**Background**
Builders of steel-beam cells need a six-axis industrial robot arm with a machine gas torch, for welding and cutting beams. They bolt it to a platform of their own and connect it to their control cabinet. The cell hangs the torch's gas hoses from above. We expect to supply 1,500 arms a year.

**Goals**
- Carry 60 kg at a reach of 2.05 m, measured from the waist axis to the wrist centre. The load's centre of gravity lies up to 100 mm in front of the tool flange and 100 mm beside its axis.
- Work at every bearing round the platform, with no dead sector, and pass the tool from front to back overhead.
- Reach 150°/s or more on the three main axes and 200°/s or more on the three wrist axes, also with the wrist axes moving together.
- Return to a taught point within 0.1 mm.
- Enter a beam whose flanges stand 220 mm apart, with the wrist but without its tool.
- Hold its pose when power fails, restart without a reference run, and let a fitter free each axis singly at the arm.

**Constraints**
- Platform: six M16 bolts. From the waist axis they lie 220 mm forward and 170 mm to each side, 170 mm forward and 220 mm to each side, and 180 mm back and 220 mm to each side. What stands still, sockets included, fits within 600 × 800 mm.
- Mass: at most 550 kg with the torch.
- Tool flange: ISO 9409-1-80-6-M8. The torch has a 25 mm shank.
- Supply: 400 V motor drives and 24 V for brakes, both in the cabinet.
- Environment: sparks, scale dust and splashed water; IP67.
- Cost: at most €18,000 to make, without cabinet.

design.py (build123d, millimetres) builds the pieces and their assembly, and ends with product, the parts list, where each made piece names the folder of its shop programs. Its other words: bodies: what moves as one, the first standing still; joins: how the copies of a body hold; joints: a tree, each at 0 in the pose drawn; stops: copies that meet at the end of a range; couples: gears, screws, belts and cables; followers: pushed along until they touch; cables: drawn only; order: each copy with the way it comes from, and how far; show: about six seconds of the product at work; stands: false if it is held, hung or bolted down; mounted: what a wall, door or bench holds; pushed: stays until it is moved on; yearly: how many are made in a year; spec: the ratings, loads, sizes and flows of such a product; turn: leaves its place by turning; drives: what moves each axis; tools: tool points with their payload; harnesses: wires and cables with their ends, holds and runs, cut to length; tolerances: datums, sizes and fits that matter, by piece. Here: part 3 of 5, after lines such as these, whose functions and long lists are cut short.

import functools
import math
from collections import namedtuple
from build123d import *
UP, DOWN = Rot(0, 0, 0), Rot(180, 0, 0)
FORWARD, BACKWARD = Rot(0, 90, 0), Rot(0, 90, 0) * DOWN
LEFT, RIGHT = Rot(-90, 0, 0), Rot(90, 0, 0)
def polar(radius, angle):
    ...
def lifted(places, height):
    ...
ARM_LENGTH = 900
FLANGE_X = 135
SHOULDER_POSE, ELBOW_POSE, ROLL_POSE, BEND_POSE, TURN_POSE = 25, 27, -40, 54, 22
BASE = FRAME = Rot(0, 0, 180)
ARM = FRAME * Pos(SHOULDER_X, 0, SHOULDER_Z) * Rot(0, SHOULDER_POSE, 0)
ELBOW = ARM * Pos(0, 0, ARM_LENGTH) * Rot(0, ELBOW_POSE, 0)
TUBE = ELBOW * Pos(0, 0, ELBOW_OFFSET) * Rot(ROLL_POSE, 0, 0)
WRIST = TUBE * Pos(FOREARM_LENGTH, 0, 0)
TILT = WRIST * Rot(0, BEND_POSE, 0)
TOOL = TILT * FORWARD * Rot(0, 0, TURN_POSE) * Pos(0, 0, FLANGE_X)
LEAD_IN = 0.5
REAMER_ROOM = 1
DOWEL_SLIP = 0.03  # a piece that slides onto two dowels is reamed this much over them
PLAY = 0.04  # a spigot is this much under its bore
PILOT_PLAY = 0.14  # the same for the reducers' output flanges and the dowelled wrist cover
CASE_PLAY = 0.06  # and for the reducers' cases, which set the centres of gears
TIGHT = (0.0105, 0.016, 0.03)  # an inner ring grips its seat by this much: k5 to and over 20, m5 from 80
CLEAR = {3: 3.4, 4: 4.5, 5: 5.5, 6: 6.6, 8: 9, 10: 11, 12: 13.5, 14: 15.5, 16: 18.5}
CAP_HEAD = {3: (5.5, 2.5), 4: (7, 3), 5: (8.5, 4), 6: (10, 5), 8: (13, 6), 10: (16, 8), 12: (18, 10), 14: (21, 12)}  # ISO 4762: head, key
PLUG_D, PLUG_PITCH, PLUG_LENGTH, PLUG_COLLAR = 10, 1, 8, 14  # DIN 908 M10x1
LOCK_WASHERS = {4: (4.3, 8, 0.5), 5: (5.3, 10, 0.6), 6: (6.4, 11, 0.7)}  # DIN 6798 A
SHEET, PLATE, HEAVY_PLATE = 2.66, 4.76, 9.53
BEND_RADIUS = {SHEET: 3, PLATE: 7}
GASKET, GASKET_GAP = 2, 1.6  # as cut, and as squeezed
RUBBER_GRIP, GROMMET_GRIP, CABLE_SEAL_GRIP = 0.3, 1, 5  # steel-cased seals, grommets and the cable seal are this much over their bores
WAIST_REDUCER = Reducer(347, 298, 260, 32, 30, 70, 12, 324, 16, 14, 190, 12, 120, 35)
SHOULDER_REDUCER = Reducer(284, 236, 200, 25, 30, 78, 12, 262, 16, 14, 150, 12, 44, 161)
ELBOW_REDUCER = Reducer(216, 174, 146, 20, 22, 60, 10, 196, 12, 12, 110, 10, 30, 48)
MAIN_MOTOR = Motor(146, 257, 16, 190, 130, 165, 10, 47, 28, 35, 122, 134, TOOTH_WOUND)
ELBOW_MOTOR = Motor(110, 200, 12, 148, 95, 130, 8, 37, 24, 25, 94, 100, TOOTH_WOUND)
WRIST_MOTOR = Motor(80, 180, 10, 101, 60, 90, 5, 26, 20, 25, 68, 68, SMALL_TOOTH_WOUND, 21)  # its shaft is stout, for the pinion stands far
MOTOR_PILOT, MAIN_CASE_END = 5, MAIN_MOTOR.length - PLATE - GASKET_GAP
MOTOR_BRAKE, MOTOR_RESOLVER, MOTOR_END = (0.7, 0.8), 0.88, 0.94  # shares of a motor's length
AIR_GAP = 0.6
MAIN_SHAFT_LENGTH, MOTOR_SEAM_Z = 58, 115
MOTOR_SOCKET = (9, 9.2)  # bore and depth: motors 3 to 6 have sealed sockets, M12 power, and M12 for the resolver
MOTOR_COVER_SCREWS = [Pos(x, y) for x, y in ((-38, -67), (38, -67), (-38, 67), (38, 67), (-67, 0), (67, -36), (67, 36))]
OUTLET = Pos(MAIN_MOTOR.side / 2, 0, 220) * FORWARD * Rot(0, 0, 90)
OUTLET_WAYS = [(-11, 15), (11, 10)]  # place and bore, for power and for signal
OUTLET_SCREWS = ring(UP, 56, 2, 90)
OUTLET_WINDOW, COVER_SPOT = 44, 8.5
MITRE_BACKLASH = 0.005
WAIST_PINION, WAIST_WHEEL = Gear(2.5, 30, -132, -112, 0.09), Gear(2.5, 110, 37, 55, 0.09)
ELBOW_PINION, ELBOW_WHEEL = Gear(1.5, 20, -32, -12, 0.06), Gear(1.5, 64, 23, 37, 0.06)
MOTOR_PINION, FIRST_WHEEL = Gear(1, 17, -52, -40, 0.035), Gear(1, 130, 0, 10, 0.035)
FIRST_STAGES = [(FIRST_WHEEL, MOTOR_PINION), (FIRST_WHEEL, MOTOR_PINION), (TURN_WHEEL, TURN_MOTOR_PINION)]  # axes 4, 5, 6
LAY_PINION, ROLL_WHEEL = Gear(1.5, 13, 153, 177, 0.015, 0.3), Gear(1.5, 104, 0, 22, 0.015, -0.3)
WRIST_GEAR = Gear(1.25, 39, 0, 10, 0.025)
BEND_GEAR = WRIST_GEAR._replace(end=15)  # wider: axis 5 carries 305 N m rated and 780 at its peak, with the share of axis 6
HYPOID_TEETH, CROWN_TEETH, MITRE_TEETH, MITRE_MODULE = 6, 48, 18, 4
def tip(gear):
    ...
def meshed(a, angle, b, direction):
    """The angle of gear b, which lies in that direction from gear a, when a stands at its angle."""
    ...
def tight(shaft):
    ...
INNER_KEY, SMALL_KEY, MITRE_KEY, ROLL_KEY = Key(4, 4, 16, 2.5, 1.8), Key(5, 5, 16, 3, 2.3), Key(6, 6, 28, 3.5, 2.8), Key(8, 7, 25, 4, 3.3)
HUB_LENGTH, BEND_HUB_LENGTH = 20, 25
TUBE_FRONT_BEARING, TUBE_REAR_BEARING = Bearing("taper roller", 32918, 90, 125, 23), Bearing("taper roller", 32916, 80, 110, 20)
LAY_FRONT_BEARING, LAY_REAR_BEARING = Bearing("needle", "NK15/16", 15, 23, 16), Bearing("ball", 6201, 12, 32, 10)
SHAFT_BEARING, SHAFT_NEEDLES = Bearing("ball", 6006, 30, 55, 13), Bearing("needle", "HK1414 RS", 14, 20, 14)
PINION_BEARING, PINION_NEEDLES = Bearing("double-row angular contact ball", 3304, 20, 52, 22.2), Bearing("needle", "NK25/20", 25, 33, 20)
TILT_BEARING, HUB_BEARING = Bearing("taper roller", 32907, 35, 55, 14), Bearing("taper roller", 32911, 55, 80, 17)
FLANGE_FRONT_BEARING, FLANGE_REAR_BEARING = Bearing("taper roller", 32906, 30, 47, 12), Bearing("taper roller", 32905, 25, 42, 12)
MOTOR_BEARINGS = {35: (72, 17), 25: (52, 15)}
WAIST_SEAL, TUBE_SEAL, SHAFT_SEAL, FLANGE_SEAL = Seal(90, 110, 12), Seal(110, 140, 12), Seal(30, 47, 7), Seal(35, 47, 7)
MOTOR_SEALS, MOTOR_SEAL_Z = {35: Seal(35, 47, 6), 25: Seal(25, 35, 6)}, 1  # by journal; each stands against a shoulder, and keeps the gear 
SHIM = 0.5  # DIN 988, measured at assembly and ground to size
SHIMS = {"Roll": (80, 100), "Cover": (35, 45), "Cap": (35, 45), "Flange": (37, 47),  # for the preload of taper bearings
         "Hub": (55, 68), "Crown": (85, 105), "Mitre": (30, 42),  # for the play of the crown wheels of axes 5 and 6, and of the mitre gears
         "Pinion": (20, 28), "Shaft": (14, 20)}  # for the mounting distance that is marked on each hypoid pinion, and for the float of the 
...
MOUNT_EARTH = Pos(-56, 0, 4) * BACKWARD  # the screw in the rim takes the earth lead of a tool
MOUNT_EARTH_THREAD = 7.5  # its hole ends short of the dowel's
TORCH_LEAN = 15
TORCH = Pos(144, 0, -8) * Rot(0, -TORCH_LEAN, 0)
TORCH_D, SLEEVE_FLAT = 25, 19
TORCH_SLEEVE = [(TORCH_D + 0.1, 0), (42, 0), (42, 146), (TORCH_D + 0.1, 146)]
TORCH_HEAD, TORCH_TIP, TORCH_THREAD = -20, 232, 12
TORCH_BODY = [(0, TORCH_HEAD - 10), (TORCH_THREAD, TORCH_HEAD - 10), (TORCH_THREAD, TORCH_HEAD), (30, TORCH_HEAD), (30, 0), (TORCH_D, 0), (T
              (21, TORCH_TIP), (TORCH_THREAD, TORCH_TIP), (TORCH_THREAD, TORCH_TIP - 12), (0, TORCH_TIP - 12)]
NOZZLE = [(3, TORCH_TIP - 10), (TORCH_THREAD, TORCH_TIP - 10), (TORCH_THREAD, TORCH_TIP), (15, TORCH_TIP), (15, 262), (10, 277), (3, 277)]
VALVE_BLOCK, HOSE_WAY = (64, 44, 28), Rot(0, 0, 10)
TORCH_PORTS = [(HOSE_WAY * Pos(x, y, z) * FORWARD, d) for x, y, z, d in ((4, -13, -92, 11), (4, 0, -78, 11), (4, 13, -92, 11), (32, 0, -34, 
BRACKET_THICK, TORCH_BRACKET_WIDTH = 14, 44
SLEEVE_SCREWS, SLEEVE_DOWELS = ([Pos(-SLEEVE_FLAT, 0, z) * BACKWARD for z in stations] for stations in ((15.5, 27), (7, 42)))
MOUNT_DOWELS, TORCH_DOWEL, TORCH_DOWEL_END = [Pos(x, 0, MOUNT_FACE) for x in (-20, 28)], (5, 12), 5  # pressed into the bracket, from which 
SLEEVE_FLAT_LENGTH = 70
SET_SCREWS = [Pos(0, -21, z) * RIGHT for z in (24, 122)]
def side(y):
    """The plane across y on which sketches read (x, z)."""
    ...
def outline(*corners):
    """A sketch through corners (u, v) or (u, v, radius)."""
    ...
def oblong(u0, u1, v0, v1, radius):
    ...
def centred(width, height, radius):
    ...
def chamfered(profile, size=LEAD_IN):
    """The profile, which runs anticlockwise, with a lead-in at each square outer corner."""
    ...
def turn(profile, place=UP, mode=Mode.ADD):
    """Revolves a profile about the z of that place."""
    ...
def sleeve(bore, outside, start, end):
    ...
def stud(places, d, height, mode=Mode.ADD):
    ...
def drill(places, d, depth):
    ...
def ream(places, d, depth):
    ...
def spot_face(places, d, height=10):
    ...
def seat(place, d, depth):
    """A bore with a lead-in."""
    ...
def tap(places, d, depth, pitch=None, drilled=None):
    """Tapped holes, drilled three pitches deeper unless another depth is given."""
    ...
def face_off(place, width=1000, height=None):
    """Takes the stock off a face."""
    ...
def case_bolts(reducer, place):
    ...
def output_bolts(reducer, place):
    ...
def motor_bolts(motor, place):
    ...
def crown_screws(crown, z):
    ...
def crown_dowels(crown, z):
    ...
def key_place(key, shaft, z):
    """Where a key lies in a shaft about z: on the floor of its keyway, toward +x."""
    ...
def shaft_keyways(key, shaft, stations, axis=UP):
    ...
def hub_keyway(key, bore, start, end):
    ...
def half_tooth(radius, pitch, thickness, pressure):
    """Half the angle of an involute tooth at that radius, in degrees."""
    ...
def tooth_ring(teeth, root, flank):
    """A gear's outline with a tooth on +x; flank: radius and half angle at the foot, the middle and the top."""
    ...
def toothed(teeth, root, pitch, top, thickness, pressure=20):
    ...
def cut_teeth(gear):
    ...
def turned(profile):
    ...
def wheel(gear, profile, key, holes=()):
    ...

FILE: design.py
def make_hollow_wheel():
    return wheel(FIRST_WHEEL, HOLLOW_WHEEL_BLANK, SMALL_KEY, WHEEL_HOLES)


def make_roll_wheel():
    return wheel(ROLL_WHEEL, ROLL_WHEEL_BLANK, ROLL_KEY)


def make_wrist_gear():
    return wheel(WRIST_GEAR, WRIST_GEAR_BLANK, INNER_KEY)


def make_pinion_gear():
    return wheel(WRIST_GEAR, PINION_GEAR_BLANK, SMALL_KEY)


def make_wide_pinion_gear():
    return wheel(BEND_GEAR, WIDE_GEAR_BLANK, SMALL_KEY)


def make_hollow_gear():
    return wheel(BEND_GEAR, HOLLOW_GEAR_BLANK, SMALL_KEY)


def make_lay_shaft():
    with BuildPart() as shaft:
        turn(chamfered(LAY_SHAFT))
        cut_teeth(LAY_PINION)
        shaft_keyways(SMALL_KEY, INNER_D, LAY_KEYS)
    return shaft.part


def make_eccentric_cup():
    with BuildPart() as cup:
        turn(chamfered(LAY_CUP))
        seat(LAY_CUP_MOUTH, LAY_CUP_BORE, LAY_FRONT_BEARING.width)
        face_off(Pos(0, 0, CUP_STEM_END - CUP_SLOT[1]), CUP_SLOT[0], 2 * CUP_THREAD)  # the slot lies along the throw
    return cup.part


def make_outer_shaft():
    with BuildPart() as shaft:
        turn(chamfered(OUTER_SHAFT))
        shaft_keyways(SMALL_KEY, OUTER_D, OUTER_KEYS)
    return shaft.part


def make_inner_shaft():
    with BuildPart() as shaft:
        turn(chamfered(INNER_SHAFT))
        shaft_keyways(INNER_KEY, INNER_SEAT, INNER_KEYS)
    return shaft.part


def make_flange_shaft():
    with BuildPart() as shaft:
        turn(chamfered(FLANGE_SHAFT))
        shaft_keyways(MITRE_KEY, MITRE_BORE, [FLANGE_KEY_X])
        tap([FLANGE_TAIL], *END_THREAD)
        tap(lifted(FLANGE_BOLTS, FLANGE_X), 8, 11, drilled=13.5)
        ream(lifted([FLANGE_DOWEL], FLANGE_X), DOWEL[0], DOWEL[1] / 2)
    return shaft.part


def make_gear_hub():
    with BuildPart() as hub:
        turn(chamfered(GEAR_HUB))
        hub_keyway(MITRE_KEY, MITRE_SHANK, MITRE_BACK, HUB_END)
        drill(crown_screws(TURN_CROWN, TURN_CROWN.seat), TURN_CROWN.screw, 8)
        drill(crown_dowels(TURN_CROWN, TURN_CROWN.seat), HUB_DOWEL_BORE, 8)
    return hub.part


def make_long_spacer():
    return turned(sleeve(*LONG_SPACER))


def make_shaft_spacer():
    return turned(sleeve(*SHAFT_SPACER))


def make_cable_tube():
    return turned(CABLE_TUBE)


def make_stop_pin():
    with BuildPart() as pin:
        turn(chamfered(sleeve(0, STOP_PIN_D, *STOP_PIN_ENDS)))
        drill([Pos(STOP_PIN_D / 2, 0) * FORWARD], STOP_EYE, STOP_PIN_D)
    return pin.part


def make_wrist_cap():
    with BuildPart() as cap:
        turn(chamfered(WRIST_CAP))
        drill(lifted(CAP_SCREWS, CAP_GRIP), CLEAR[5], CAP_GRIP)
    return cap.part


def make_hood_post(length):
    with BuildPart() as post:
        turn(chamfered([*POST_STUD, (POST_D, 0), (POST_D, length), (0, length)]))
        tap([Pos(0, 0, length)], 5, 12)
        drill([TOMMY_HOLE], 3, 12)
    return post.part


def cable_cover(profile, ways, screws, d):
    with BuildPart() as cover:
        turn(chamfered(profile))
        for x, bore in ways:
            stud([Pos(x, 0, -10)], bore, 40, Mode.SUBTRACT)
        stud(screws, CLEAR[d], 30, Mode.SUBTRACT)
        spot_face(lifted(screws, COVER_GRIP), COVER_SPOT, 30)
    return cover.part


def make_outlet_cover():
    return cable_cover(OUTLET_COVER, OUTLET_WAYS, OUTLET_SCREWS, 4)


def make_gland_cover():
    return cable_cover(GLAND_COVER, GLAND_WAYS, GLAND_SCREWS, 4)


def make_tool_mount():
    with BuildPart() as mount:
        turn(chamfered(TOOL_MOUNT))
        drill(lifted(FLANGE_BOLTS, MOUNT_GRIP), CLEAR[8], MOUNT_GRIP)
        spot_face(lifted(FLANGE_BOLTS, MOUNT_GRIP), CAP_HEAD[8][0] + 1)
        ream([FLANGE_DOWEL * DOWN], DOWEL[0], DOWEL[1] / 2 + 1)
        tap(MOUNT_SCREWS, 6, 14)
        tap([MOUNT_EARTH], 4, MOUNT_EARTH_THREAD)
        ream(MOUNT_DOWELS, TORCH_DOWEL[0] + DOWEL_SLIP, TORCH_DOWEL_END + 1)
    return mount.part


def make_torch_sleeve():
    with BuildPart() as part:
        turn(chamfered(TORCH_SLEEVE))
        face_off(Pos(-SLEEVE_FLAT, 0, 0) * BACKWARD, 2 * SLEEVE_FLAT_LENGTH)
        drill(SLEEVE_SCREWS + SET_SCREWS, 6, 12)
        drill(SLEEVE_DOWELS, TORCH_DOWEL[0] + DOWEL_SLIP, 12)
    return part.part


def torch_bracket_corners():
    """The bracket from the side: a foot on the mount and a leg along the torch."""
    slope, top, low = math.tan(math.radians(TORCH_LEAN)), (TORCH * Pos(-SLEEVE_FLAT, 0, 2)).position, MOUNT_FACE + BRACKET_THICK
    inner = (TORCH * Pos(-SLEEVE_FLAT - BRACKET_THICK, 0, 2)).position
    return [(-28, MOUNT_FACE), (inner.X - slope * (MOUNT_FACE - inner.Z), MOUNT_FACE, 7), (inner.X, inner.Z), (top.X, top.Z), (top.X - slope * (low - top.Z), low), (-28, low, 6)]


def torch_bracket_dowels():
    return [place * DOWN for place in MOUNT_DOWELS + [TORCH * p for p in SLEEVE_DOWELS]]


def make_torch_bracket():
    with BuildPart() as bracket:
        extrude(side(0) * outline(*torch_bracket_corners()), TORCH_BRACKET_WIDTH / 2, both=True)
        drill(lifted(MOUNT_SCREWS, BRACKET_THICK), CLEAR[6], BRACKET_THICK)
        drill([TORCH * p * DOWN for p in SLEEVE_SCREWS], CLEAR[6], BRACKET_THICK)
        drill(torch_bracket_dowels(), TORCH_DOWEL[0], TORCH_DOWEL[1] - TORCH_DOWEL_END + REAMER_ROOM)
    return bracket.part


# ================================================================ sheet and boards
def plate(sketch, holes, thick=SHEET):
    """holes: pairs of places and their diameter."""
    with BuildPart() as part:
        extrude(sketch, thick)
        for places, d in holes:
            stud(places, d, thick, Mode.SUBTRACT)
    return part.part


def make_hatch_gasket():
    return plate(centred(*HATCH_SIZE, 8) - centred(*HATCH_WINDOW, 12), [(HATCH_SCREWS, CLEAR[6])], GASKET)


def make_panel_gasket():
    return plate(centred(*PANEL_SIZE, 8) - centred(*PANEL_WINDOW, 12), [(PANEL_SCREWS, CLEAR[6])], GASKET)


def make_motor_gasket():
    return plate(motor_outline(MAIN_MOTOR), [([UP], MAIN_MOTOR.room), (MOTOR_COVER_SCREWS, CLEAR[4])], GASKET)


def make_bottom_plate():
    d, rear = BOTTOM_SIZE
    with BuildSketch() as sketch:
        Circle(d / 2)
        split(bisect_by=Plane.YZ.offset(rear))
        fillet(sketch.vertices().group_by(Axis.X)[0], 20)
    return plate(sketch.sketch, [(BOTTOM_SCREWS, CLEAR[6])])


def make_board_cover():
    return plate(centred(*HATCH_SIZE, 8), [(HATCH_SCREWS, CLEAR[6]), (MEASURING_POSTS, STANDOFF_HOLE)])


def make_connector_plate():
    with BuildSketch() as sketch:
        RectangleRounded(*PANEL_SIZE, 8)
        with Locations(POWER_SOCKET):
            RectangleRounded(*POWER_CUTOUT, 2, mode=Mode.SUBTRACT)
    return plate(sketch.sketch, [(PANEL_SCREWS, CLEAR[6]), ([SIGNAL_SOCKET], SIGNAL_CUTOUT), (BUTTONS, BUTTON_D + 0.6), ([BRAKE_BOARD * p for p in BRAKE_POSTS], STANDOFF_HOLE),
                                 ([POWER_SOCKET * p for p in POWER_SCREWS] + GUARD_SCREWS, 4), ([SIGNAL_SOCKET * p for p in SIGNAL_SCREWS], 3)], PLATE)


def make_button_guard():
    return plate(oblong(*GUARD), [(BUTTONS, GUARD_WELL), (GUARD_SCREWS, CLEAR[4])], HEAVY_PLATE)


def make_motor_cover():
    return plate(motor_outline(MAIN_MOTOR), [(MOTOR_COVER_SCREWS, CLEAR[4] + 0.5)], PLATE)


def make_gland_plate():
    return plate(centred(*GLAND_PLATE_SIZE, 7), [([UP], GLAND_WINDOW), (GLAND_SCREWS, 4), (GLAND_PLATE_SCREWS, CLEAR[6])], PLATE)


def make_bearing_retainer():
    with BuildPart() as retainer:
        add(plate(outline(*RETAINER), zip((PINION_CENTRES, [UP]), RETAINER_WAYS), RETAINER_THICK))
        with Locations(*[place * DOWN for place in RETAINER_SCREWS]):
            CounterSinkHole(CLEAR[6] / 2, RETAINER_SINK / 2, RETAINER_THICK, 90)
    return retainer.part


def make_harness_mast():
    with BuildSketch() as sketch:
        add(outline(*MAST_PLATE))
        with Locations(*[(x - MAST.position.X + dx, z - MAST.position.Z) for x, _, z in MAST_TIES for dx in (-7, 7)]):
            RectangleRounded(*TIE_SLOT, mode=Mode.SUBTRACT)
        with Locations(MAST_WINDOW):
            Circle(MAST_WINDOW_D / 2, mode=Mode.SUBTRACT)
            Rectangle(2 * MAST_WINDOW_D, MAST_SLOT, align=(Align.MAX, Align.CENTER), mode=Mode.SUBTRACT)
        fillet(sketch.vertices(Select.LAST), 3)
    return plate(sketch.sketch, [(MAST_SCREWS, CLEAR[6])], PLATE)


def strap(t, *corners, place=UP, width=BRACKET_WIDTH):
    """A strip with a foot on z = 0 and a riser that ends in these corners."""
    r, x = BEND_RADIUS[t], BRACKET_RISER
    extrude(place * (side(0) * outline((-BRACKET_FOOT, 0), (x + t, 0, r + t), *corners, (x, t, r), (-BRACKET_FOOT, t))), width / 2, both=True)
    stud(BRACKET_SCREWS, CLEAR[6], t, Mode.SUBTRACT)


def slotted_strap(place, width):
    strap(PLATE, (BRACKET_RISER + PLATE, BRACKET_HEIGHT), (BRACKET_RISER, BRACKET_HEIGHT), place=place, width=width)
    for height in BRACKET_TIES:
        extrude(place * Pos(BRACKET_RISER, 0, height) * FORWARD * Rot(0, 0, 90) * centred(*TIE_SLOT), PLATE, mode=Mode.SUBTRACT)


def make_harness_bracket():
    with BuildPart() as bracket:
        slotted_strap(UP, BRACKET_WIDTH)
    return bracket.part


def make_nose_bracket():
    with BuildPart() as bracket:
        extrude(oblong(*NOSE_FOOT), PLATE)
        slotted_strap(NOSE_STRAP, NOSE_STRAP_WIDTH)
    return bracket.part


def make_harness_clip():
    r, x, top = BEND_RADIUS[SHEET], BRACKET_RISER, CLIP_HEIGHT + SHEET
    with BuildPart() as clip:
        strap(SHEET, (x + SHEET, CLIP_HEIGHT, r), (CLIP_REACH, CLIP_HEIGHT), (CLIP_REACH, top), (x, top, r + SHEET))
        for slot in lifted(CLIP_SLOTS, CLIP_HEIGHT):
            extrude(slot * centred(*TIE_SLOT), SHEET, mode=Mode.SUBTRACT)
    return clip.part


def make_measuring_board():
    return plate(centred(*MEASURING_BOARD_SIZE, 3), [(MEASURING_POSTS, 3.2), ([CELL_HOLDER * p for p in CELL_PEGS], 3.2)], BOARD)


def make_brake_board():
    return plate(centred(*BRAKE_BOARD_SIZE, 3), [(BRAKE_POSTS, 3.2)], BOARD)


# ================================================================ bought: reducers, with z = 0 on the seat and the input side up
def make_reducer_case(r):
    inside, spigot, end = r.output + 0.2, r.body - CASE_PLAY, 12 - r.reach
    with BuildPart() as case:
        turn(chamfered([(inside, end), (r.body, end), (r.body, -r.thick), (r.flange, -r.thick), (r.flange, 0), (spigot, 0), *gland(spigot, REDUCER_RING_Z), (spigot, r.pilot),
                        (inside, r.pilot), (inside, 8), (inside + 12, 8), (inside + 12, end + 12), (inside, end + 12)]))
        drill(case_bolts(r, UP), CLEAR[r.bolt], r.thick)
        if r is WAIST_REDUCER:
            spot_face([WAIST_DRAIN], PLUG_COLLAR + 2)
            drill([WAIST_DRAIN], PLUG_D, 14)
    return case.part


def make_reducer_output(r):
    """The carrier with its eccentric shafts and cycloid discs."""
    d, race_d, end = r.output - PILOT_PLAY, r.output + 12.2 - PLAY, 24 - r.reach
    race = [(r.bore, 14), (r.bore + 8, 14), (r.bore + 8, 4), (r.bore, 4)]
    hollow = [(r.bore, 0), (WAIST_HOLLOW, 0), (WAIST_HOLLOW, -r.reach)] if r is WAIST_REDUCER else [(r.bore, -30), (0, -30), (0, -r.reach)]
    with BuildPart() as output:
        turn(chamfered([(d, -r.reach), (d, end + 0.02), (race_d, end + 0.02), (race_d, 7.98), (d, 7.98), (d, r.pilot), (r.bore, r.pilot), *race, *hollow]))
        tap(output_bolts(r, Pos(0, 0, -r.reach) * DOWN), r.out_bolt, 23)
    return output.part


def input_bearing(hub):
    return [(hub, 4.02), (hub + 8, 4.02), (hub + 8, 13.98), (hub, 13.98)]


def make_waist_centre_gear():
    hub = WAIST_REDUCER.bore - PLAY
    with BuildPart() as gear:
        turn(chamfered([(98, 0.02), (hub, 0.02), *input_bearing(hub), (hub, WAIST_WHEEL.start), (tip(WAIST_WHEEL), WAIST_WHEEL.start), (tip(WAIST_WHEEL), WAIST_WHEEL.end), (250, WAIST_WHEEL.end),
                        (244, 46), (98, 46)]))
        cut_teeth(WAIST_WHEEL)
    return gear.part


def make_elbow_centre_gear():
    hub = ELBOW_REDUCER.bore - PLAY
    with BuildPart() as gear:
        turn(chamfered([(0, -29.98), (hub, -29.98), *input_bearing(hub), (hub, ELBOW_WHEEL.start), (tip(ELBOW_WHEEL), ELBOW_WHEEL.start), (tip(ELBOW_WHEEL), ELBOW_WHEEL.end), (0, ELBOW_WHEEL.end)]))
        cut_teeth(ELBOW_WHEEL)
    return gear.part


def make_shoulder_input_gear():
    hub = SHOULDER_REDUCER.bore - PLAY
    with BuildPart() as gear:
        turn(chamfered([(0, -29.98), (hub, -29.98), *input_bearing(hub), (hub, 42), (MAIN_MOTOR.shaft, 42), (MAIN_MOTOR.shaft, -10), (0, -10)]))
        hub_keyway(ROLL_KEY, MAIN_MOTOR.shaft, -10, 42)
    return gear.part

# ================================================================ bought: lapped hypoid and mitre sets; hand is 1 for right, -1 for left
def make_crown_wheel(c):
    with BuildPart() as tooth:
        for z, rows in zip((CROWN_TIP, CROWN_ROOT), c.tooth):
            with BuildSketch(Plane.XY.offset(z)):
                with BuildLine():
                    hollow, crowned = (ThreePointArc(*[polar(row[0], c.hand * row[k]) for row in rows]) for k in (1, 2))
                    Line(hollow @ 0, crowned @ 0)
                    Line(hollow @ 1, crowned @ 1)
                make_face()
        loft(ruled=True)
    with BuildPart() as crown:
        turn(chamfered([(CROWN_PILOT, CROWN_ROOT), (c.outside, CROWN_ROOT), (c.outside, c.back), (50, c.back), (50, c.seat), (CROWN_PILOT, c.seat)], 0.3))
        with Locations(*crown_screws(c, c.back)):
            CounterSinkHole(CLEAR[c.screw] / 2, 1.12 * c.screw, c.back - c.seat, 90)
        with BuildSketch(Plane.XY.offset(c.seat)):
            with PolarLocations(c.circle / 2, CROWN_DOWELS, 180 / CROWN_HOLES):
                SlotOverall(*[c.dowel[0] + play for play in CROWN_SLOT_PLAY])
        extrude(amount=c.back - c.seat, mode=Mode.SUBTRACT)
        with PolarLocations(0, CROWN_TEETH):
            add(tooth.part)
    return crown.part


def make_hypoid_pinion(hand, gear_x):
    (start, end), (root, pitch, top) = HYPOID_SPAN, HYPOID_RADII
    rear, seat_end, journal = gear_x + 0.5, PINION_BEARING_X + PINION_BEARING.width + SHIM, PINION_NEEDLES.bore
    section = Pos(0, 0, start) * toothed(HYPOID_TEETH, root, pitch, top, math.pi * pitch / HYPOID_TEETH, 34)
    with BuildPart() as pinion:
        turn(chamfered([(0, rear), (PINION_SEAT, rear), (PINION_SEAT, PINION_BEARING_X), (PINION_BEARING.bore, PINION_BEARING_X + 1), (PINION_BEARING.bore, seat_end), (HYPOID_BODY, seat_end),
                        (HYPOID_BODY, NEEDLES_X - 6), (journal, NEEDLES_X - 2), (journal, NEEDLES_END - 1), (HYPOID_NECK, NEEDLES_END), (HYPOID_NECK, start),
                        (2 * root - 0.4, start + HYPOID_RUN_OUT), (0, start + HYPOID_RUN_OUT)]))
        shaft_keyways(SMALL_KEY, PINION_SEAT, [gear_x + HUB_LENGTH / 2])
        tap([Pos(0, 0, rear) * DOWN], *END_THREAD)
        add(Solid.extrude_linear_with_rotation(section, (0, 0, start), (0, 0, end - start), hand * 360 * (end - start) / HYPOID_LEAD))
    return pinion.part


def mitre_teeth(front, back):
    """A straight mitre gear with its apex at the origin; front and back are its profile before and behind the teeth, whose tips are turned down at the heel."""
    pitch = MITRE_MODULE * MITRE_TEETH / 2
    cone = pitch * math.sqrt(2)
    at = lambda height, share=1: (share * (2 * pitch + height * math.sqrt(2)), share * (pitch - height / math.sqrt(2)))
    seen = lambda height: pitch * at(height)[0] / at(height)[1] / 2
    top, root, small = MITRE_MODULE, -1.25 * MITRE_MODULE, 1 - MITRE_FACE / cone
    flank = [(seen(h), math.sqrt(2) * half_tooth(cone + h, cone, math.pi * MITRE_MODULE / 2 - MITRE_BACKLASH, 20)) for h in (-3, 0, top + 0.1)]
    with BuildPart() as teeth:
        loft([Pos(0, 0, share * pitch) * tooth_ring(MITRE_TEETH, share * seen(root + 0.1), [(share * r, a) for r, a in flank]) for share in (0.55, 1.3)], ruled=True)
        stud([UP], 42, 100)
    turn([*front, at(root, small), at(top, small), at(top, MITRE_D / at(top)[0]), (MITRE_D, 2 * pitch - MITRE_D / 2), at(root), (60, MITRE_BACK), *back])
    add(teeth.part, mode=Mode.INTERSECT)


def make_mitre_gear():
    """It runs in the rear bearing on a journal of its own, and takes the flange shaft in a stepped bore."""
    bore, (start, end), journal, tail = tight(MITRE_BORE), MITRE_SEAT, FLANGE_REAR_BEARING.bore, JOURNAL_END - END_NIP
    with BuildPart() as gear:
        mitre_teeth([(CLEAR[8], end + 0.5), (bore, end + 0.5), (bore, start + LEAD_IN), (bore + 2 * LEAD_IN, start), (40, start), (40, MITRE_FRONT)],
                    [(29, MITRE_BACK), (29, FLANGE_REAR_X), (journal, FLANGE_REAR_X), (journal, tail - LEAD_IN), (journal - 2 * LEAD_IN, tail), (14, tail), (CLEAR[8], tail - 2.5)])
        hub_keyway(MITRE_KEY, MITRE_BORE, start, end - 1)
    return gear.part


def make_mitre_pinion():
    with BuildPart() as pinion:
        mitre_teeth([(0, MITRE_FRONT), (40, MITRE_FRONT)], [(MITRE_SHANK, MITRE_BACK), (MITRE_SHANK, MITRE_SHANK_END - LEAD_IN), (MITRE_SHANK - 2 * LEAD_IN, MITRE_SHANK_END), (0, MITRE_SHANK_END)])
        shaft_keyways(MITRE_KEY, MITRE_SHANK, [MITRE_KEY_Y])
        tap([Pos(0, 0, MITRE_SHANK_END)], *END_THREAD)
    return pinion.part


# ================================================================ bought: servo motors, with z = 0 on the flange and the shaft down
def motor_outline(motor, inset=0):
    with BuildSketch() as sketch:
        Rectangle(motor.side - 2 * inset, motor.side - 2 * inset)
        with PolarLocations(0, 4):
            add(oblong(motor.notch, motor.side, motor.notch, motor.side, motor.bolt), mode=Mode.SUBTRACT)
    return sketch.sketch


def station(motor, share):
    """The height of a share of the motor's length; a longer stack lifts all that lies behind its start."""
    return share * motor.length + motor.extra * (share > motor.winding.stack[0])


def motor_sockets(motor):
    """Mouths of the power and the resolver socket; z is the way out."""
    if motor is MAIN_MOTOR:
        return [OUTLET * Pos(x, 0, -38) for x, _ in OUTLET_WAYS]
    if motor is ELBOW_MOTOR:
        return [Pos(motor.side / 2, y, 156) * FORWARD for y in (14, -14)]
    return [Pos(x, 0, station(motor, MOTOR_END)) * Rot(0, 0, 90) for x in (14, -14)]


def make_motor_case(motor):
    (outside, width), main, way = MOTOR_BEARINGS[motor.journal], motor is MAIN_MOTOR, motor.journal + 8
    wall, brake, seam = (station(motor, share) for share in (motor.winding.wall, MOTOR_BRAKE[0], 0.72))
    end = MAIN_CASE_END if main else station(motor, MOTOR_END)
    room, seal = end if main else end - 10, MOTOR_SEALS[motor.journal]
    with BuildPart() as case:
        with BuildSketch():
            Rectangle(motor.side, motor.side)
            Circle(motor.corner / 2, mode=Mode.INTERSECT)
        extrude(amount=motor.flange)
        extrude(motor_outline(motor, 2), end)
        extrude(Pos(0, 0, seam) * motor_outline(motor), end - seam)
        turn([(0, -MOTOR_PILOT), (motor.pilot - PLAY, -MOTOR_PILOT), *gland(motor.pilot - PLAY, MOTOR_RING_Z), (motor.pilot - PLAY, 0), (0, 0)])
        turn([(0, -9), (motor.journal + 0.2, -9), (motor.journal + 0.2, 2), (outside, 2), (outside, 2 + width), (motor.stator, 2 + width), (motor.stator, wall), (outside, wall),
              (outside, wall + width), (way, wall + width), (way, brake), (motor.room, brake), (motor.room, room), (0, room)], mode=Mode.SUBTRACT)
        stud([Pos(0, 0, MOTOR_SEAL_Z) * DOWN], seal.outside, seal.width, Mode.SUBTRACT)
        stud(motor_bolts(motor, UP), CLEAR[motor.bolt], motor.flange, Mode.SUBTRACT)
        if main:
            with Locations(*[Pos(2 - motor.side / 2, y, 88) for y in (-36, -28, -20, 20, 28, 36)]):
                Box(8, 4, 112, mode=Mode.SUBTRACT)  # cooling ribs
            with Locations((motor.side / 2 - 2, 0, MOTOR_SEAM_Z)):
                Box(2, motor.side, 1.2, mode=Mode.SUBTRACT)  # seam below the outlet
            blind = Pos(-motor.side / 2, 0, 226) * BACKWARD  # blanking plate over the spare outlet
            extrude(blind * centred(36, 84, 4), 3)
            stud([blind * Pos(0, y) for y in (-32, 32)], 7, 6)
            drill([OUTLET], OUTLET_WINDOW, 30)
            tap([OUTLET * p for p in OUTLET_SCREWS], 4, 11, drilled=11)
            tap(lifted(MOTOR_COVER_SCREWS, end), 4, 10)
        else:
            drill(motor_sockets(motor), *MOTOR_SOCKET)
    return case.part


def make_stator(motor):
    winding, d = motor.winding, motor.stator
    (start, end), head = (station(motor, share) for share in winding.stack), winding.heads * motor.length
    bore, inner, outer = (share * d for share in (winding.bore, *winding.coils))
    with BuildPart() as stator:
        turn([(bore, start), (inner, start), (inner, start - head, 3), (outer, start - head, 3), (outer, start), (d, start), (d, end), (outer, end),
              (outer, end + head, 3), (inner, end + head, 3), (inner, end), (bore, end)])
    return stator.part


def make_rotor(motor, pinion=None):
    """With a pinion cut on its shaft, or else with a key and a tapped end."""
    (start, end), d, j = (station(motor, share) for share in motor.winding.stack), motor.winding.bore * motor.stator - 2 * AIR_GAP, motor.journal
    front, rear, top = 2 + MOTOR_BEARINGS[j][1], station(motor, motor.winding.wall), station(motor, MOTOR_RESOLVER)
    if pinion:
        nose = [(0, pinion.start), (tip(pinion), pinion.start), (tip(pinion), pinion.end), (motor.shaft, pinion.end), (motor.shaft, motor.shaft - j - motor.collar + 0.5)]
    else:
        nose = [(0, -MAIN_SHAFT_LENGTH), (motor.shaft, -MAIN_SHAFT_LENGTH), (motor.shaft, -motor.collar)]
    with BuildPart() as rotor:
        turn(chamfered([*nose, (j, -motor.collar), (j, front), (j + 6, front), (j + 6, start), (d, start), (d, end), (j + 6, end), (j + 6, rear), (j, rear), (j, top), (0, top)]))
        if pinion:
            cut_teeth(pinion)
        else:
            add(key_place(ROLL_KEY, motor.shaft, -34) * make_key(ROLL_KEY))
            tap([Pos(0, 0, -MAIN_SHAFT_LENGTH) * DOWN], 10, 24)
    return rotor.part


def make_motor_bearing(motor):
    outside, width = MOTOR_BEARINGS[motor.journal]
    return turned(sleeve(motor.journal + PLAY, outside, 0, width))


def motor_bearings(motor, places):
    return [place * Pos(0, 0, z) for place in places for z in (2, station(motor, motor.winding.wall))]


def make_motor_seal(motor):
    return make_seal(MOTOR_SEALS[motor.journal])


def motor_seals(places):
    """Each lip faces the oil."""
    return [place * DOWN for place in lifted(places, MOTOR_SEAL_Z)]


def make_brake(motor):
    (start, end), d = (station(motor, share) for share in MOTOR_BRAKE), 0.9 * motor.room
    return turned([(motor.journal + 1, start), (d, start), (d, end - 8), (d - 8, end - 8), (d - 8, end - 4), (d, end - 4), (d, end), (motor.journal + 1, end)])


def make_resolver(motor):
    start, end = station(motor, MOTOR_BRAKE[1]), station(motor, MOTOR_RESOLVER)
    with BuildPart() as resolver:
        turn(sleeve(motor.journal + 0.6, motor.journal + 20, start, end))
        if motor is MAIN_MOTOR:
            extrude(OUTLET * Pos(0, 0, -38) * centred(44, 18, 1), -14)  # socket block
    return resolver.part


# ================================================================ bought: bearings and seals
def raceway(b):
    """Diameter of the rolling elements' circle, and of one element."""
    return (b.bore + b.outside) / 2, (b.outside - b.bore) * (0.17 if b.kind == "taper roller" else 0.25)


def make_outer_ring(b):
    """A taper roller bearing has the back of its outer ring on z = 0."""
    circle, ball = raceway(b)
    with BuildPart() as part:
        if b.kind == "taper roller":
            turn(chamfered([(circle + ball - 0.2 * b.width, 0), (b.outside, 0), (b.outside, 0.78 * b.width), (circle + ball + 0.112 * b.width, 0.78 * b.width)], 0.3))
        elif b.kind == "needle":
            turn([(b.bore + 1, 0), (b.outside, 0, 0.6), (b.outside, b.width, 0.6), (b.bore + 1, b.width), (b.bore + 1, b.width - 1), (circle + 1, b.width - 1), (circle + 1, 1), (b.bore + 1, 1)])
        else:
            turn(chamfered(sleeve(circle + 0.6 * ball, b.outside, 0, b.width), 0.3))
            with Locations(*ball_rows(b)):
                Torus(circle / 2, ball / 2 + 0.02, mode=Mode.SUBTRACT)
    return part.part


def ball_rows(b):
    return [Pos(0, 0, share * b.width) for share in ((0.28, 0.72) if "double" in b.kind else (0.5,))]


def make_inner_ring(b):
    """With its rollers or balls; of a needle bearing, the cage of needles."""
    (circle, ball), bore = raceway(b), b.bore - TIGHT[(b.bore > 20) + (b.bore >= 80)]
    with BuildPart() as part:
        if b.kind == "taper roller":
            race = lambda share: (circle - ball + 0.3 + 0.4 * (share - 0.5) * b.width, share * b.width)
            turn(chamfered([(bore, 0), race(0), race(0.84), (circle, 0.84 * b.width), (circle, b.width), (bore, b.width)], 0.3))
            with PolarLocations(circle / 2, int(2.2 * circle / ball)):
                with Locations(Pos(0, 0, b.width / 2) * Rot(0, math.degrees(math.atan(0.2)), 0)):
                    Cylinder(0.485 * ball, 0.58 * b.width)
        elif b.kind == "needle":
            turn(sleeve(b.bore, circle + 1 - PLAY, 1.05, b.width - 1.05))
        else:
            turn(chamfered(sleeve(bore, circle - 0.6 * ball, 0, b.width), 0.3))
            with Locations(*ball_rows(b)):
                with PolarLocations(circle / 2, int(1.8 * circle / ball)):
                    Sphere(ball / 2)
    return part.part


def make_thrust_bearing(b):
    rim, low, high = (b.outside - b.bore) / 6, 0.15 * b.width, 0.85 * b.width
    inner, outer = b.bore + rim, b.outside - rim
    return turned([(b.bore, low), (inner, low), (inner, 0), (outer, 0), (outer, low), (b.outside, low), (b.outside, high), (outer, high), (outer, b.width), (inner, b.width), (inner, high), (b.bore, high)])


def make_seal(s):
    """Air side on z = 0."""
    room, w = s.outside + RUBBER_GRIP - s.shaft, s.width
    with BuildPart() as seal:
        turn([(s.shaft + a * room, b * w) for a, b in ((0.2, 0), (0.93, 0), (1, 0.1), (1, 1), (0.75, 1), (0.75, 0.28), (0.35, 0.28), (0.35, 0.95), (0.2, 0.95), (0, 0.75), (0, 0.68), (0.2, 0.28))])
    return seal.part


def make_sealing_cap(s):
    outside, inside = s.outside + RUBBER_GRIP, s.outside - 3.5
    return turned([(inside, 0), (outside, 0), (outside, s.width), (0, s.width), (0, s.width - 1.5), (inside, s.width - 1.5)])


def make_o_ring(spigot):
    with BuildPart() as part:
        Torus(spigot / 2 - CORD_GROOVE[0] + CORD / 2, CORD / 2)
    return part.part


# ================================================================ bought: fasteners and small parts
def key_socket(across, top, depth):
    with BuildSketch(Plane.XY.offset(top)) as hexagon:
        RegularPolygon(across / 2, 6, major_radius=False)
    extrude(hexagon.sketch, -depth, mode=Mode.SUBTRACT)


@functools.cache
def make_screw(d, length):
    """ISO 4762."""
    head, key = CAP_HEAD[d]
    with BuildPart() as screw:
        turn([(0, -length), (d - 1, -length), (d, 0.5 - length), (d, 0), (head, 0), (head, 0.9 * d), (head - 0.2 * d, d), (0, d)])
        key_socket(key, d, 0.55 * d)
    return screw.part


@functools.cache
def make_button_screw(d, length):
    """ISO 7380."""
    head, key = {4: (7.6, 2.5), 5: (9.5, 3), 6: (10.5, 4)}[d]
    with BuildPart() as screw:
        turn([(0, -length), (d - 1, -length), (d, 0.5 - length), (d, 0), (head, 0), (head, 0.1 * d), (0.8 * head, 0.36 * d), (0.5 * head, 0.55 * d), (0, 0.55 * d)])
        key_socket(key, 0.55 * d, 0.4 * d)
    return screw.part


def make_countersunk_screw(d, length):
    """ISO 10642."""
    with BuildPart() as screw:
        turn([(0, -length), (d - 1, -length), (d, 0.5 - length), (d, -0.62 * d), (2.24 * d, 0), (0, 0)])
        key_socket({5: 3, 6: 4, 8: 5}[d], 0, d / 2)
    return screw.part


def make_set_screw(d, length):
    """ISO 4026."""
    with BuildPart() as screw:
        turn([(0, -length), (d - 2, -length), (d, 1 - length), (d, 0), (0, 0)])
        key_socket(3, 0, 3)
    return screw.part


def make_oil_plug():
    with BuildPart() as plug:
        turn(chamfered([(0, -PLUG_LENGTH), (PLUG_D, -PLUG_LENGTH), (PLUG_D, 0), (PLUG_COLLAR, 0), (PLUG_COLLAR, 3), (0, 3)]))
        key_socket(5, 3, 5)
    return plug.part


def make_nut(thread, across, height):
    with BuildPart() as nut:
        with BuildSketch():
            RegularPolygon(across / 2, 6, major_radius=False)
            Circle(thread / 2, mode=Mode.SUBTRACT)
        extrude(amount=height)
    return nut.part


def make_lock_nut(thread, pitch, outside, width):
    """DIN 981."""
    with BuildPart() as nut:
        turn(chamfered(sleeve(thread, outside, 0, width)))
        with PolarLocations(outside / 2, 4, 45):
            Box(0.6 * width, 0.7 * width, 3 * width, mode=Mode.SUBTRACT)
    return nut.part


def make_key(key):
    with BuildPart() as part:
        with BuildSketch():
            SlotOverall(key.length, key.width)
        extrude(amount=key.height)
    return part.part


def make_circlip(shaft):
    bottom, thick = CIRCLIPS[shaft]
    with BuildPart() as clip:
        with BuildSketch():
            with Locations((0.4, 0)):
                Circle(bottom / 2 + 1.4 + shaft / 20)
            Circle(bottom / 2, mode=Mode.SUBTRACT)
            Rectangle(shaft, 2.5, align=(Align.MAX, Align.CENTER), mode=Mode.SUBTRACT)
        extrude(amount=thick)
    return clip.part


def make_washer(bore, outside, thick):
    with BuildPart() as washer:
        turn(sleeve(bore, outside, 0, thick))
    return washer.part


def make_wave_spring(bore, outside, thick):
    rise, angles = (SPRING_FITTED + 0.2 - thick) / 2, range(0, 360, 5)
    with BuildPart() as spring:
        rims = [Edge.make_spline([(*polar(d / 2, a), rise * (1 + math.cos(math.radians(SPRING_WAVES * a))) - 0.1) for a in angles], periodic=True) for d in (bore, outside)]
        add(Solid.extrude(Face.make_surface_from_curves(*rims), (0, 0, thick)))
    return spring.part


def make_end_washer(outside, thick):
    head = 2.24 * END_THREAD[0]
    with BuildPart() as washer:
        turn([(head - 2 * thick + 1, 0), (outside, 0), (outside, thick - 1), (outside - 2, thick), (head, thick), (head - 2 * thick + 1, 0.5)])
    return washer.part


def make_shim(name):
    bore, outside = SHIMS[name]
    return make_washer(bore + 0.1, outside - 0.1, SHIM)


def make_dowel(d, length):
    return turned(sleeve(0, d, 0, length))


def make_spring_pin(d, bore, length):
    """ISO 8752."""
    with BuildPart() as pin:
        turn(chamfered(sleeve(bore, d + 0.08, -length / 2, length / 2)))
        Box(d, 1, length, align=(Align.MIN, Align.CENTER, Align.CENTER), mode=Mode.SUBTRACT)
    return pin.part


def make_standoff():
    return make_washer(3, STANDOFF_HOLE, STANDOFF)


def make_grommet(bore, outside, length):
    with BuildPart() as grommet:
        turn([(bore, length - 10), (outside + GROMMET_GRIP, length - 10), (outside + GROMMET_GRIP, length), (outside + 1.8, length), (outside, length + 3), (bore, length + 3)])
    return grommet.part


def make_cable_seal():
    d, half = CABLE_SEAL[0] + CABLE_SEAL_GRIP, CABLE_SEAL[1] / 2
    with BuildPart() as seal:
        turn([(0, -half), (d, -half, 3), (d, half, 3), (0, half)])
        for x, bore in CABLE_SEAL_WAYS:
            drill([Pos(x, 0, half)], bore, 2 * half)
    return seal.part


def make_trunk_clamp():
    length, width, height = CLAMP_SIZE
    with BuildPart() as clamp:
        extrude(centred(length, width, 3), height)
        for x, d in zip(CLAMP_WAYS, TRUNKS):
            drill([Pos(x, width / 2, height / 2) * LEFT], d, width)
        stud([UP], CLEAR[8], height, Mode.SUBTRACT)
    return clamp.part


def make_edge_grommet():
    d = MAST_WINDOW_D
    with BuildPart() as grommet:
        turn([(d - 8, -4, 2), (d, -4), (d + 4, 0), (d, 0), (d, PLATE), (d + 4, PLATE), (d, PLATE + 4), (d - 8, PLATE + 4, 2)])
        Box(d, 0.4, d, align=(Align.MIN, Align.CENTER, Align.CENTER), mode=Mode.SUBTRACT)
    return grommet.part


def damper_section(length):
    return oblong(-DAMPER_TIP / 2, length - DAMPER_TIP / 2, -DAMPER_SIZE[1] / 2, DAMPER_SIZE[1] / 2, DAMPER_CORNER)


def make_damper():
    length, _, height = DAMPER_SIZE
    with BuildPart() as damper:
        loft([Pos(0, 0, BUFFER_PLATE) * damper_section(length), Pos(0, 0, BUFFER_PLATE + height) * damper_section(DAMPER_TIP)], ruled=True)
        stud([Pos(0, 0, BUFFER_PLATE)], BUFFER_WELL, height, Mode.SUBTRACT)
    return damper.part


def make_shoulder_buffer():
    with BuildPart() as buffer:
        extrude(Pos(0, 0, BUFFER_PLATE) * centred(*BUFFER_SIZE[:2], 4), BUFFER_SIZE[2])
        chamfer(buffer.edges().group_by(Axis.Z)[-1], 2)
        stud([Pos(0, 0, BUFFER_PLATE)], BUFFER_WELL, BUFFER_SIZE[2], Mode.SUBTRACT)
    return buffer.part


def make_buffer_plate():
    return plate(centred(*BUFFER_SIZE[:2], 4), [([UP], CLEAR[8])], BUFFER_PLATE)


def make_damper_core():
    return plate(damper_section(DAMPER_SIZE[0]), [([UP], CLEAR[8])], BUFFER_PLATE)


def make_power_socket():
    with BuildPart() as socket:
        extrude(centred(113, 43, 5), 5)
        extrude(centred(93, 43, 5), 27)
        extrude(Pos(0, 0, 10) * centred(85, 35, 2), 20, mode=Mode.SUBTRACT)
        extrude(centred(POWER_CUTOUT[0] - 2, POWER_CUTOUT[1] - 2, 2), -12)
        stud(POWER_SCREWS, CLEAR[4], 5, Mode.SUBTRACT)
        for columns, d in (((-30, -15), 4), (range(0, 35, 7), 2.5)):
            stud([Pos(x, 7 * row - 10.5, 10) for x in columns for row in range(4)], d, 12)
    return socket.part


def make_signal_socket():
    with BuildPart() as socket:
        extrude(centred(29, 29, 3), 3)
        turn([(0, -12), (20, -12), (20, 9), (23, 9), (23, 22), (19, 22), (19, 10), (0, 10)])
        stud(SIGNAL_SCREWS, CLEAR[3], 3, Mode.SUBTRACT)
    return socket.part


def make_brake_button():
    """Its nut draws the collar against the plate, with the O-ring in the collar's groove."""
    floor, wall = BUTTON_BODY - CORD_GROOVE[0], BUTTON_D + 2 * CORD_GROOVE[1]
    with BuildPart() as button:
        extrude(centred(12, 12, 1), 4)
        turn([(0, 4), (16, 4), (16, BUTTON_BODY), (wall, BUTTON_BODY), (wall, floor), (BUTTON_D, floor), (BUTTON_D, BUTTON_BUSH), (6, BUTTON_BUSH), (6, BUTTON_TOP, 1), (0, BUTTON_TOP)])
    return button.part


# ================================================================ bought: machine torch
def make_torch_body():
    return turned(TORCH_BODY)


def make_nozzle():
    return turned(NOZZLE)


def make_valve_block():
    with BuildPart() as block:
        extrude(Pos(0, 0, TORCH_HEAD) * HOSE_WAY * centred(*VALVE_BLOCK[:2], 4), -VALVE_BLOCK[2])
        for place, d in TORCH_PORTS[:3]:  # elbow unions
            stud([place * DOWN], d + 1, 24)
            stud([Pos((place * Pos(0, 0, -17)).position)], d - 1, TORCH_HEAD - VALVE_BLOCK[2] - place.position.Z)
        drill([Pos(0, 0, TORCH_HEAD)], TORCH_THREAD, 12)
    return block.part


# ================================================================ where the pieces stand
def turned_to(place, angle, z=0):
    return place * Rot(0, 0, angle) * Pos(0, 0, z)


def on(link, places, height=0):
    return [link * place * Pos(0, 0, height) for place in places]


WAIST_UNIT, SHOULDER_UNIT, ELBOW_UNIT = FRAME * WAIST_SEAT, FRAME * SHOULDER_SEAT, ELBOW * ELBOW_SEAT
SHOULDER_OUTPUT, ELBOW_OUTPUT = ARM * Pos(0, CHEEK_Y, 0) * LEFT, ARM * Pos(0, ELBOW_SEAT_Y, ARM_LENGTH) * LEFT
MAIN_MOTORS, ELBOW_DRIVE, WRIST_MOTORS = on(FRAME, [WAIST_MOTOR, SHOULDER_MOTOR]), ELBOW * ELBOW_MOTOR_SEAT, on(ELBOW, WRIST_MOTOR_SEATS)
OUTLETS = [place * OUTLET for place in MAIN_MOTORS]

# Each gear stands in mesh with the next; the keys of the two long shafts lie in line, so that pinions slide through both wheels.
HYPOID_RATIO = CROWN_TEETH / HYPOID_TEETH
HUB_ANGLE = TURN_POSE + 360 / MITRE_TEETH
BEND_PINION_ANGLE, TURN_PINION_ANGLE = HYPOID_RATIO * BEND_POSE, HYPOID_RATIO * (HUB_ANGLE - BEND_POSE)
SHAFT_ANGLE = meshed(WRIST_GEAR, BEND_PINION_ANGLE, WRIST_GEAR, PINION_ANGLE + 180)
LAY_ANGLE = meshed(ROLL_WHEEL, ROLL_POSE, LAY_PINION, 0)
WAIST_ROTOR = turned_to(MAIN_MOTORS[0], meshed(WAIST_WHEEL, 0, WAIST_PINION, 180) - 90)
ELBOW_ROTOR = turned_to(ELBOW_DRIVE, meshed(ELBOW_WHEEL, 0, ELBOW_PINION, ELBOW_MOTOR_ANGLE))
WRIST_ROTORS = [turned_to(place, -meshed(driven, angle, pinion, direction))
                for place, (_, direction, _), (driven, pinion), angle in zip(WRIST_MOTORS, WRIST_DRIVES, FIRST_STAGES, (LAY_ANGLE, ROLL_POSE + SHAFT_ANGLE, ROLL_POSE + SHAFT_ANGLE))]
SPINDLE, LAY, SHAFTS = TUBE * FORWARD, turned_to(ELBOW * LAY_AXIS, LAY_ANGLE), turned_to(TUBE * FORWARD, SHAFT_ANGLE)
PINIONS = [turned_to(WRIST * axis, angle) for axis, angle in zip(PINION_AXES, (BEND_PINION_ANGLE, TURN_PINION_ANGLE))]
PINION_GEARS = [place * Pos(0, 0, x) for place, x in zip(PINIONS, PINION_GEARS_X)]
DRUM, HUB, FLANGE = TILT * LEFT, turned_to(TILT * RIGHT, HUB_ANGLE), turned_to(TILT * FORWARD, TURN_POSE)
COVER, CAP, RETAINER_SEAT = WRIST * LEFT, WRIST * RIGHT, WRIST * FORWARD * Pos(0, 0, PINION_BEARING_X - RETAINER_THICK)
PLATE_FACE, HATCH_FACE = BASE * PANEL * Pos(0, 0, GASKET_GAP + PLATE), BASE * HATCH * Pos(0, 0, GASKET_GAP + SHEET)
BRAKE_CARD, MEASURING_CARD = PLATE_FACE * BRAKE_BOARD * Pos(0, 0, -STANDOFF - BOARD), HATCH_FACE * Pos(0, 0, -STANDOFF) * DOWN
BRACKETS, CLIPS, BUFFERS, DAMPERS = [FRAME * FRAME_BRACKET, ELBOW * NOSE_BRACKET], on(ARM, ARM_CLIPS), on(ARM, BUFFER_SEATS), on(ARM, DAMPER_SEATS)
CUP = ELBOW * LAY_CUP_AXIS
PLUGGED = {"frame": [*on(FRAME, [*DISH_PLUGS, WAIST_PLUG]), WAIST_UNIT * WAIST_DRAIN], "upper arm": on(ELBOW, [FILL_PLUG, *DRUM_PLUGS]), "forearm": [WRIST * FORK_PLUG]}
PLUG_BODIES, OIL_PLUGS = zip(*[(body, place) for body, places in PLUGGED.items() for place in places])
TORCH_DOWELS = on(TOOL, MOUNT_DOWELS, -TORCH_DOWEL_END) + on(TOOL * TORCH, SLEEVE_DOWELS, -TORCH_DOWEL_END)
DOWELS = lifted([*on(ELBOW, CASE_DOWELS), *on(TUBE * JOINT, WRIST_DOWELS), TOOL * FLANGE_DOWEL], -DOWEL[1] / 2)

STANDOFFS = [place * DOWN for place in on(PLATE_FACE * BRAKE_BOARD, BRAKE_POSTS) + on(HATCH_FACE, MEASURING_POSTS)]
PINION_WASHER, HOOD_WASHER = (10.5, 36, 3), (6.4, 12, 1.6)


def along(axis, z, way=UP):
    return axis * Pos(0, 0, z) * way


def earthed(places, d):
    """The first screw of a cover stands on a lock washer, which bites through the paint and earths it."""
    return [along(places[0], LOCK_WASHERS[d][2]), *places[1:]]


SMALL_KEYS = [*[LAY * key_place(SMALL_KEY, INNER_D, x) for x in LAY_KEYS], *[SHAFTS * key_place(SMALL_KEY, OUTER_D, x) for x in OUTER_KEYS],
              *[place * key_place(SMALL_KEY, PINION_SEAT, HUB_LENGTH / 2) for place in PINION_GEARS]]
INNER_CIRCLIPS = [along(SHAFTS, TURN_WHEEL_X - HUB_LENGTH, DOWN), along(SHAFTS, TURN_GEAR_X + HUB_LENGTH)]
LARGE_CIRCLIPS = [along(SHAFTS, BEND_WHEEL_X, DOWN), along(SHAFTS, BEND_GEAR_X)]
SHAFT_SEALS = [along(SHAFTS, x, way) * Pos(0, 0, depth + SHAFT_SEAL.width + 1) * DOWN for x, way, depth in zip(SHAFT_BEARINGS_X, (UP, DOWN), SHAFT_SEAT_DEPTHS)]

BEARINGS = {  # the bearing, and for each copy its place and the bodies of its outer and inner ring
    "Tube front bearing": (TUBE_FRONT_BEARING, [(along(SPINDLE, TUBE_FRONT_X), "upper arm", "forearm")]),
    "Tube rear bearing": (TUBE_REAR_BEARING, [(along(SPINDLE, TUBE_REAR_X, DOWN), "upper arm", "forearm")]),
    "Lay front bearing": (LAY_FRONT_BEARING, [(along(LAY, LAY_FRONT_X), "upper arm", "lay shaft")]),
    "Lay rear bearing": (LAY_REAR_BEARING, [(along(LAY, CASE_FLOOR, DOWN), "upper arm", "lay shaft")]),
    "Shaft bearing": (SHAFT_BEARING, [(along(SHAFTS, x, way), "forearm", "bend shaft") for x, way in zip(SHAFT_BEARINGS_X, (UP, DOWN))]),
    "Shaft needle bearing": (SHAFT_NEEDLES, [(along(SHAFTS, x, way) * Pos(0, 0, depth), "bend shaft", "turn shaft") for depth in NEEDLE_DEPTHS for x, way in zip(OUTER_ENDS, (UP, DOWN))]),
    "Pinion bearing": (PINION_BEARING, [(along(place, PINION_BEARING_X), "forearm", body) for place, body in zip(PINIONS, ("bend pinion", "turn pinion"))]),
    "Pinion needle bearing": (PINION_NEEDLES, [(along(place, NEEDLES_X), "forearm", body) for place, body in zip(PINIONS, ("bend pinion", "turn pinion"))]),
    "Tilt bearing": (TILT_BEARING, [(along(DRUM, TILT_BEARING_Y), "tilt housing", "forearm"), (along(HUB, CAP_BEARING_Y), "forearm", "gear hub")]),
    "Hub bearing": (HUB_BEARING, [(along(HUB, HUB_BEARING_Y), "tilt housing", "gear hub")]),
    "Flange front bearing": (FLANGE_FRONT_BEARING, [(along(FLANGE, FLANGE_BEARING_X), "tilt housing", "flange")]),
    "Flange rear bearing": (FLANGE_REAR_BEARING, [(along(FLANGE, -FLANGE_REAR_X, DOWN), "tilt housing", "flange")]),
}
# Cap screws are of class 12.9; all that turn with a shaft, lie in oil or end in a sealed room are set in thread locker.
SCREWS = {  # standard, thread, length, body, places
    "Waist output bolt": (4762, WAIST_REDUCER.out_bolt, 45, "base", output_bolts(WAIST_REDUCER, along(BASE, BASE_CEILING, DOWN))),
    "Earth screw": (4762, 5, 8, "base", [along(BASE * EARTH_POINT, LOCK_WASHERS[5][2])]),
    "Panel screw": (4762, 6, 16, "base", earthed(on(PLATE_FACE, PANEL_SCREWS), 6)),
    "Hatch screw": (4762, 6, 12, "base", earthed(on(HATCH_FACE, HATCH_SCREWS), 6)),
    "Bottom screw": (7380, 6, 12, "base", on(BASE * BOTTOM_PLATE, BOTTOM_SCREWS, SHEET)),
    "Power socket screw": (4762, 4, 10, "base", on(PLATE_FACE * POWER_SOCKET, POWER_SCREWS, 5)),
    "Signal socket screw": (4762, 3, 8, "base", on(PLATE_FACE * SIGNAL_SOCKET, SIGNAL_SCREWS, 3)),
    "Guard screw": (4762, 4, 16, "base", on(PLATE_FACE, GUARD_SCREWS, HEAVY_PLATE)),
    "Brake board screw": (4762, 3, 8, "base", [place * DOWN for place in on(BRAKE_CARD, BRAKE_POSTS)]),
    "Measuring board screw": (4762, 3, 8, "base", on(MEASURING_CARD, MEASURING_POSTS, BOARD)),
    "Waist case bolt": (4762, WAIST_REDUCER.bolt, 50, "frame", case_bolts(WAIST_REDUCER, along(WAIST_UNIT, -WAIST_REDUCER.thick, DOWN))),
    "Shoulder case bolt": (4762, SHOULDER_REDUCER.bolt, 50, "frame", case_bolts(SHOULDER_REDUCER, along(SHOULDER_UNIT, -SHOULDER_REDUCER.thick, DOWN))),
    "Waist pinion screw": (4762, 10, 25, "waist rotor", [along(WAIST_ROTOR, -MAIN_SHAFT_LENGTH - 1 - PINION_WASHER[2], DOWN)]),
    "Waist motor bolt": (4762, MAIN_MOTOR.bolt, 30, "frame", motor_bolts(MAIN_MOTOR, along(MAIN_MOTORS[0], MAIN_MOTOR.flange))),
    "Shoulder motor bolt": (4762, MAIN_MOTOR.bolt, 30, "frame", motor_bolts(MAIN_MOTOR, along(MAIN_MOTORS[1], MAIN_MOTOR.flange))),
    "Waist cover screw": (7380, 4, 12, "frame", earthed(on(MAIN_MOTORS[0], MOTOR_COVER_SCREWS, MAIN_MOTOR.length), 4)),
    "Shoulder cover screw": (7380, 4, 12, "frame", earthed(on(MAIN_MOTORS[1], MOTOR_COVER_SCREWS, MAIN_MOTOR.length), 4)),
    "Waist outlet screw": (4762, 4, 16, "frame", earthed(on(OUTLETS[0], OUTLET_SCREWS, COVER_GRIP), 4)),
    "Shoulder outlet screw": (4762, 4, 16, "frame", earthed(on(OUTLETS[1], OUTLET_SCREWS, COVER_GRIP), 4)),
    "Mast screw": (4762, 6, 12, "frame", [place * DOWN for place in on(FRAME * MAST, MAST_SCREWS)]),
    "Frame bracket screw": (4762, 6, 12, "frame", on(BRACKETS[0], BRACKET_SCREWS, PLATE)),
    "Shoulder output bolt": (4762, SHOULDER_REDUCER.out_bolt, 45, "lower arm", output_bolts(SHOULDER_REDUCER, along(SHOULDER_OUTPUT, ARM_BOLT_Y - CHEEK_Y, DOWN))),
    "Elbow output bolt": (4762, ELBOW_REDUCER.out_bolt, 45, "lower arm", output_bolts(ELBOW_REDUCER, along(ELBOW_OUTPUT, ARM_BOLT_Y - ELBOW_SEAT_Y, DOWN))),
    "Clip screw": (4762, 6, 12, "lower arm", [screw for place in CLIPS[:2] for screw in on(place, BRACKET_SCREWS, SHEET)]),
    "Buffer screw": (4762, 8, 16, "lower arm", lifted(BUFFERS, BUFFER_PLATE)),
    "Elbow damper screw": (4762, 8, 16, "lower arm", lifted(DAMPERS, BUFFER_PLATE)),
    "Elbow case bolt": (4762, ELBOW_REDUCER.bolt, 40, "upper arm", case_bolts(ELBOW_REDUCER, along(ELBOW_UNIT, -ELBOW_REDUCER.thick, DOWN))),
    "Elbow motor bolt": (4762, ELBOW_MOTOR.bolt, 20, "upper arm", motor_bolts(ELBOW_MOTOR, along(ELBOW_DRIVE, ELBOW_MOTOR.flange))),
    "Wrist motor bolt": (4762, WRIST_MOTOR.bolt, 16, "upper arm", [bolt for place in WRIST_MOTORS for bolt in motor_bolts(WRIST_MOTOR, along(place, WRIST_MOTOR.flange))]),
    "Nose bolt": (4762, 8, 40, "upper arm", on(ELBOW, CASE_BOLTS, CASE_GRIP)),
    "Gland plate screw": (4762, 6, 12, "upper arm", earthed(on(ELBOW * GLAND, GLAND_PLATE_SCREWS), 6)),
    "Gland screw": (4762, 4, 12, "upper arm", earthed(on(ELBOW * GLAND, GLAND_SCREWS, COVER_GRIP), 4)),
    "Nose bracket screw": (4762, 6, 12, "upper arm", on(BRACKETS[1], BRACKET_SCREWS, PLATE)),
    "Clamp screw": (4762, 8, 40, "upper arm", [along(ELBOW * NOSE_CLAMP, CLAMP_SIZE[2])]),
    "Hood screw": (7380, 5, 12, "upper arm", on(ELBOW, HOOD_SCREWS)),
    "Side hood screw": (7380, 6, 12, "upper arm", on(ELBOW, SIDE_HOOD_SCREWS, HOOD_WALL + HOOD_WASHER[2])),
    "Wrist bolt": (4762, 8, 35, "forearm", [place * DOWN for place in on(TUBE * JOINT, WRIST_BOLTS, 1 - WRIST_GRIP)]),
    "Retainer screw": (10642, 6, 25, "forearm", [place * DOWN for place in on(RETAINER_SEAT, RETAINER_SCREWS)]),
    "Wrist cover screw": (4762, 6, 16, "forearm", on(COVER, COVER_SCREWS, COVER_GRIP)),
    "Wrist cap screw": (4762, 5, 12, "forearm", on(CAP, CAP_SCREWS, CAP_GRIP)),
    "Bend gear screw": (10642, END_THREAD[0], 20, "bend pinion", [along(PINION_GEARS[0], -GEAR_WASHER[1], DOWN)]),
    "Turn gear screw": (10642, END_THREAD[0], 20, "turn pinion", [along(PINION_GEARS[1], -GEAR_WASHER[1], DOWN)]),
    "Bend crown screw": (10642, BEND_CROWN.screw, 16, "tilt housing", on(DRUM, crown_screws(BEND_CROWN, BEND_CROWN.back))),
    "Turn crown screw": (10642, TURN_CROWN.screw, 10, "gear hub", on(HUB, crown_screws(TURN_CROWN, TURN_CROWN.back))),
    "Hub end screw": (10642, END_THREAD[0], 35, "gear hub", [along(HUB, HUB_END + END_WASHERS["Hub"][1])]),
    "Flange end screw": (10642, END_THREAD[0], 40, "flange", [along(FLANGE, -JOURNAL_END - END_WASHERS["Flange"][1], DOWN)]),
    "Flange bolt": (4762, 8, 20, "flange", on(TOOL, FLANGE_BOLTS, MOUNT_GRIP)),
    "Mount earth screw": (4762, 4, 6, "flange", [TOOL * MOUNT_EARTH]),
    "Torch bracket screw": (4762, 6, 25, "flange", on(TOOL, MOUNT_SCREWS, BRACKET_THICK)),
    "Sleeve screw": (4762, 6, 20, "flange", on(TOOL * TORCH, SLEEVE_SCREWS, BRACKET_THICK)),
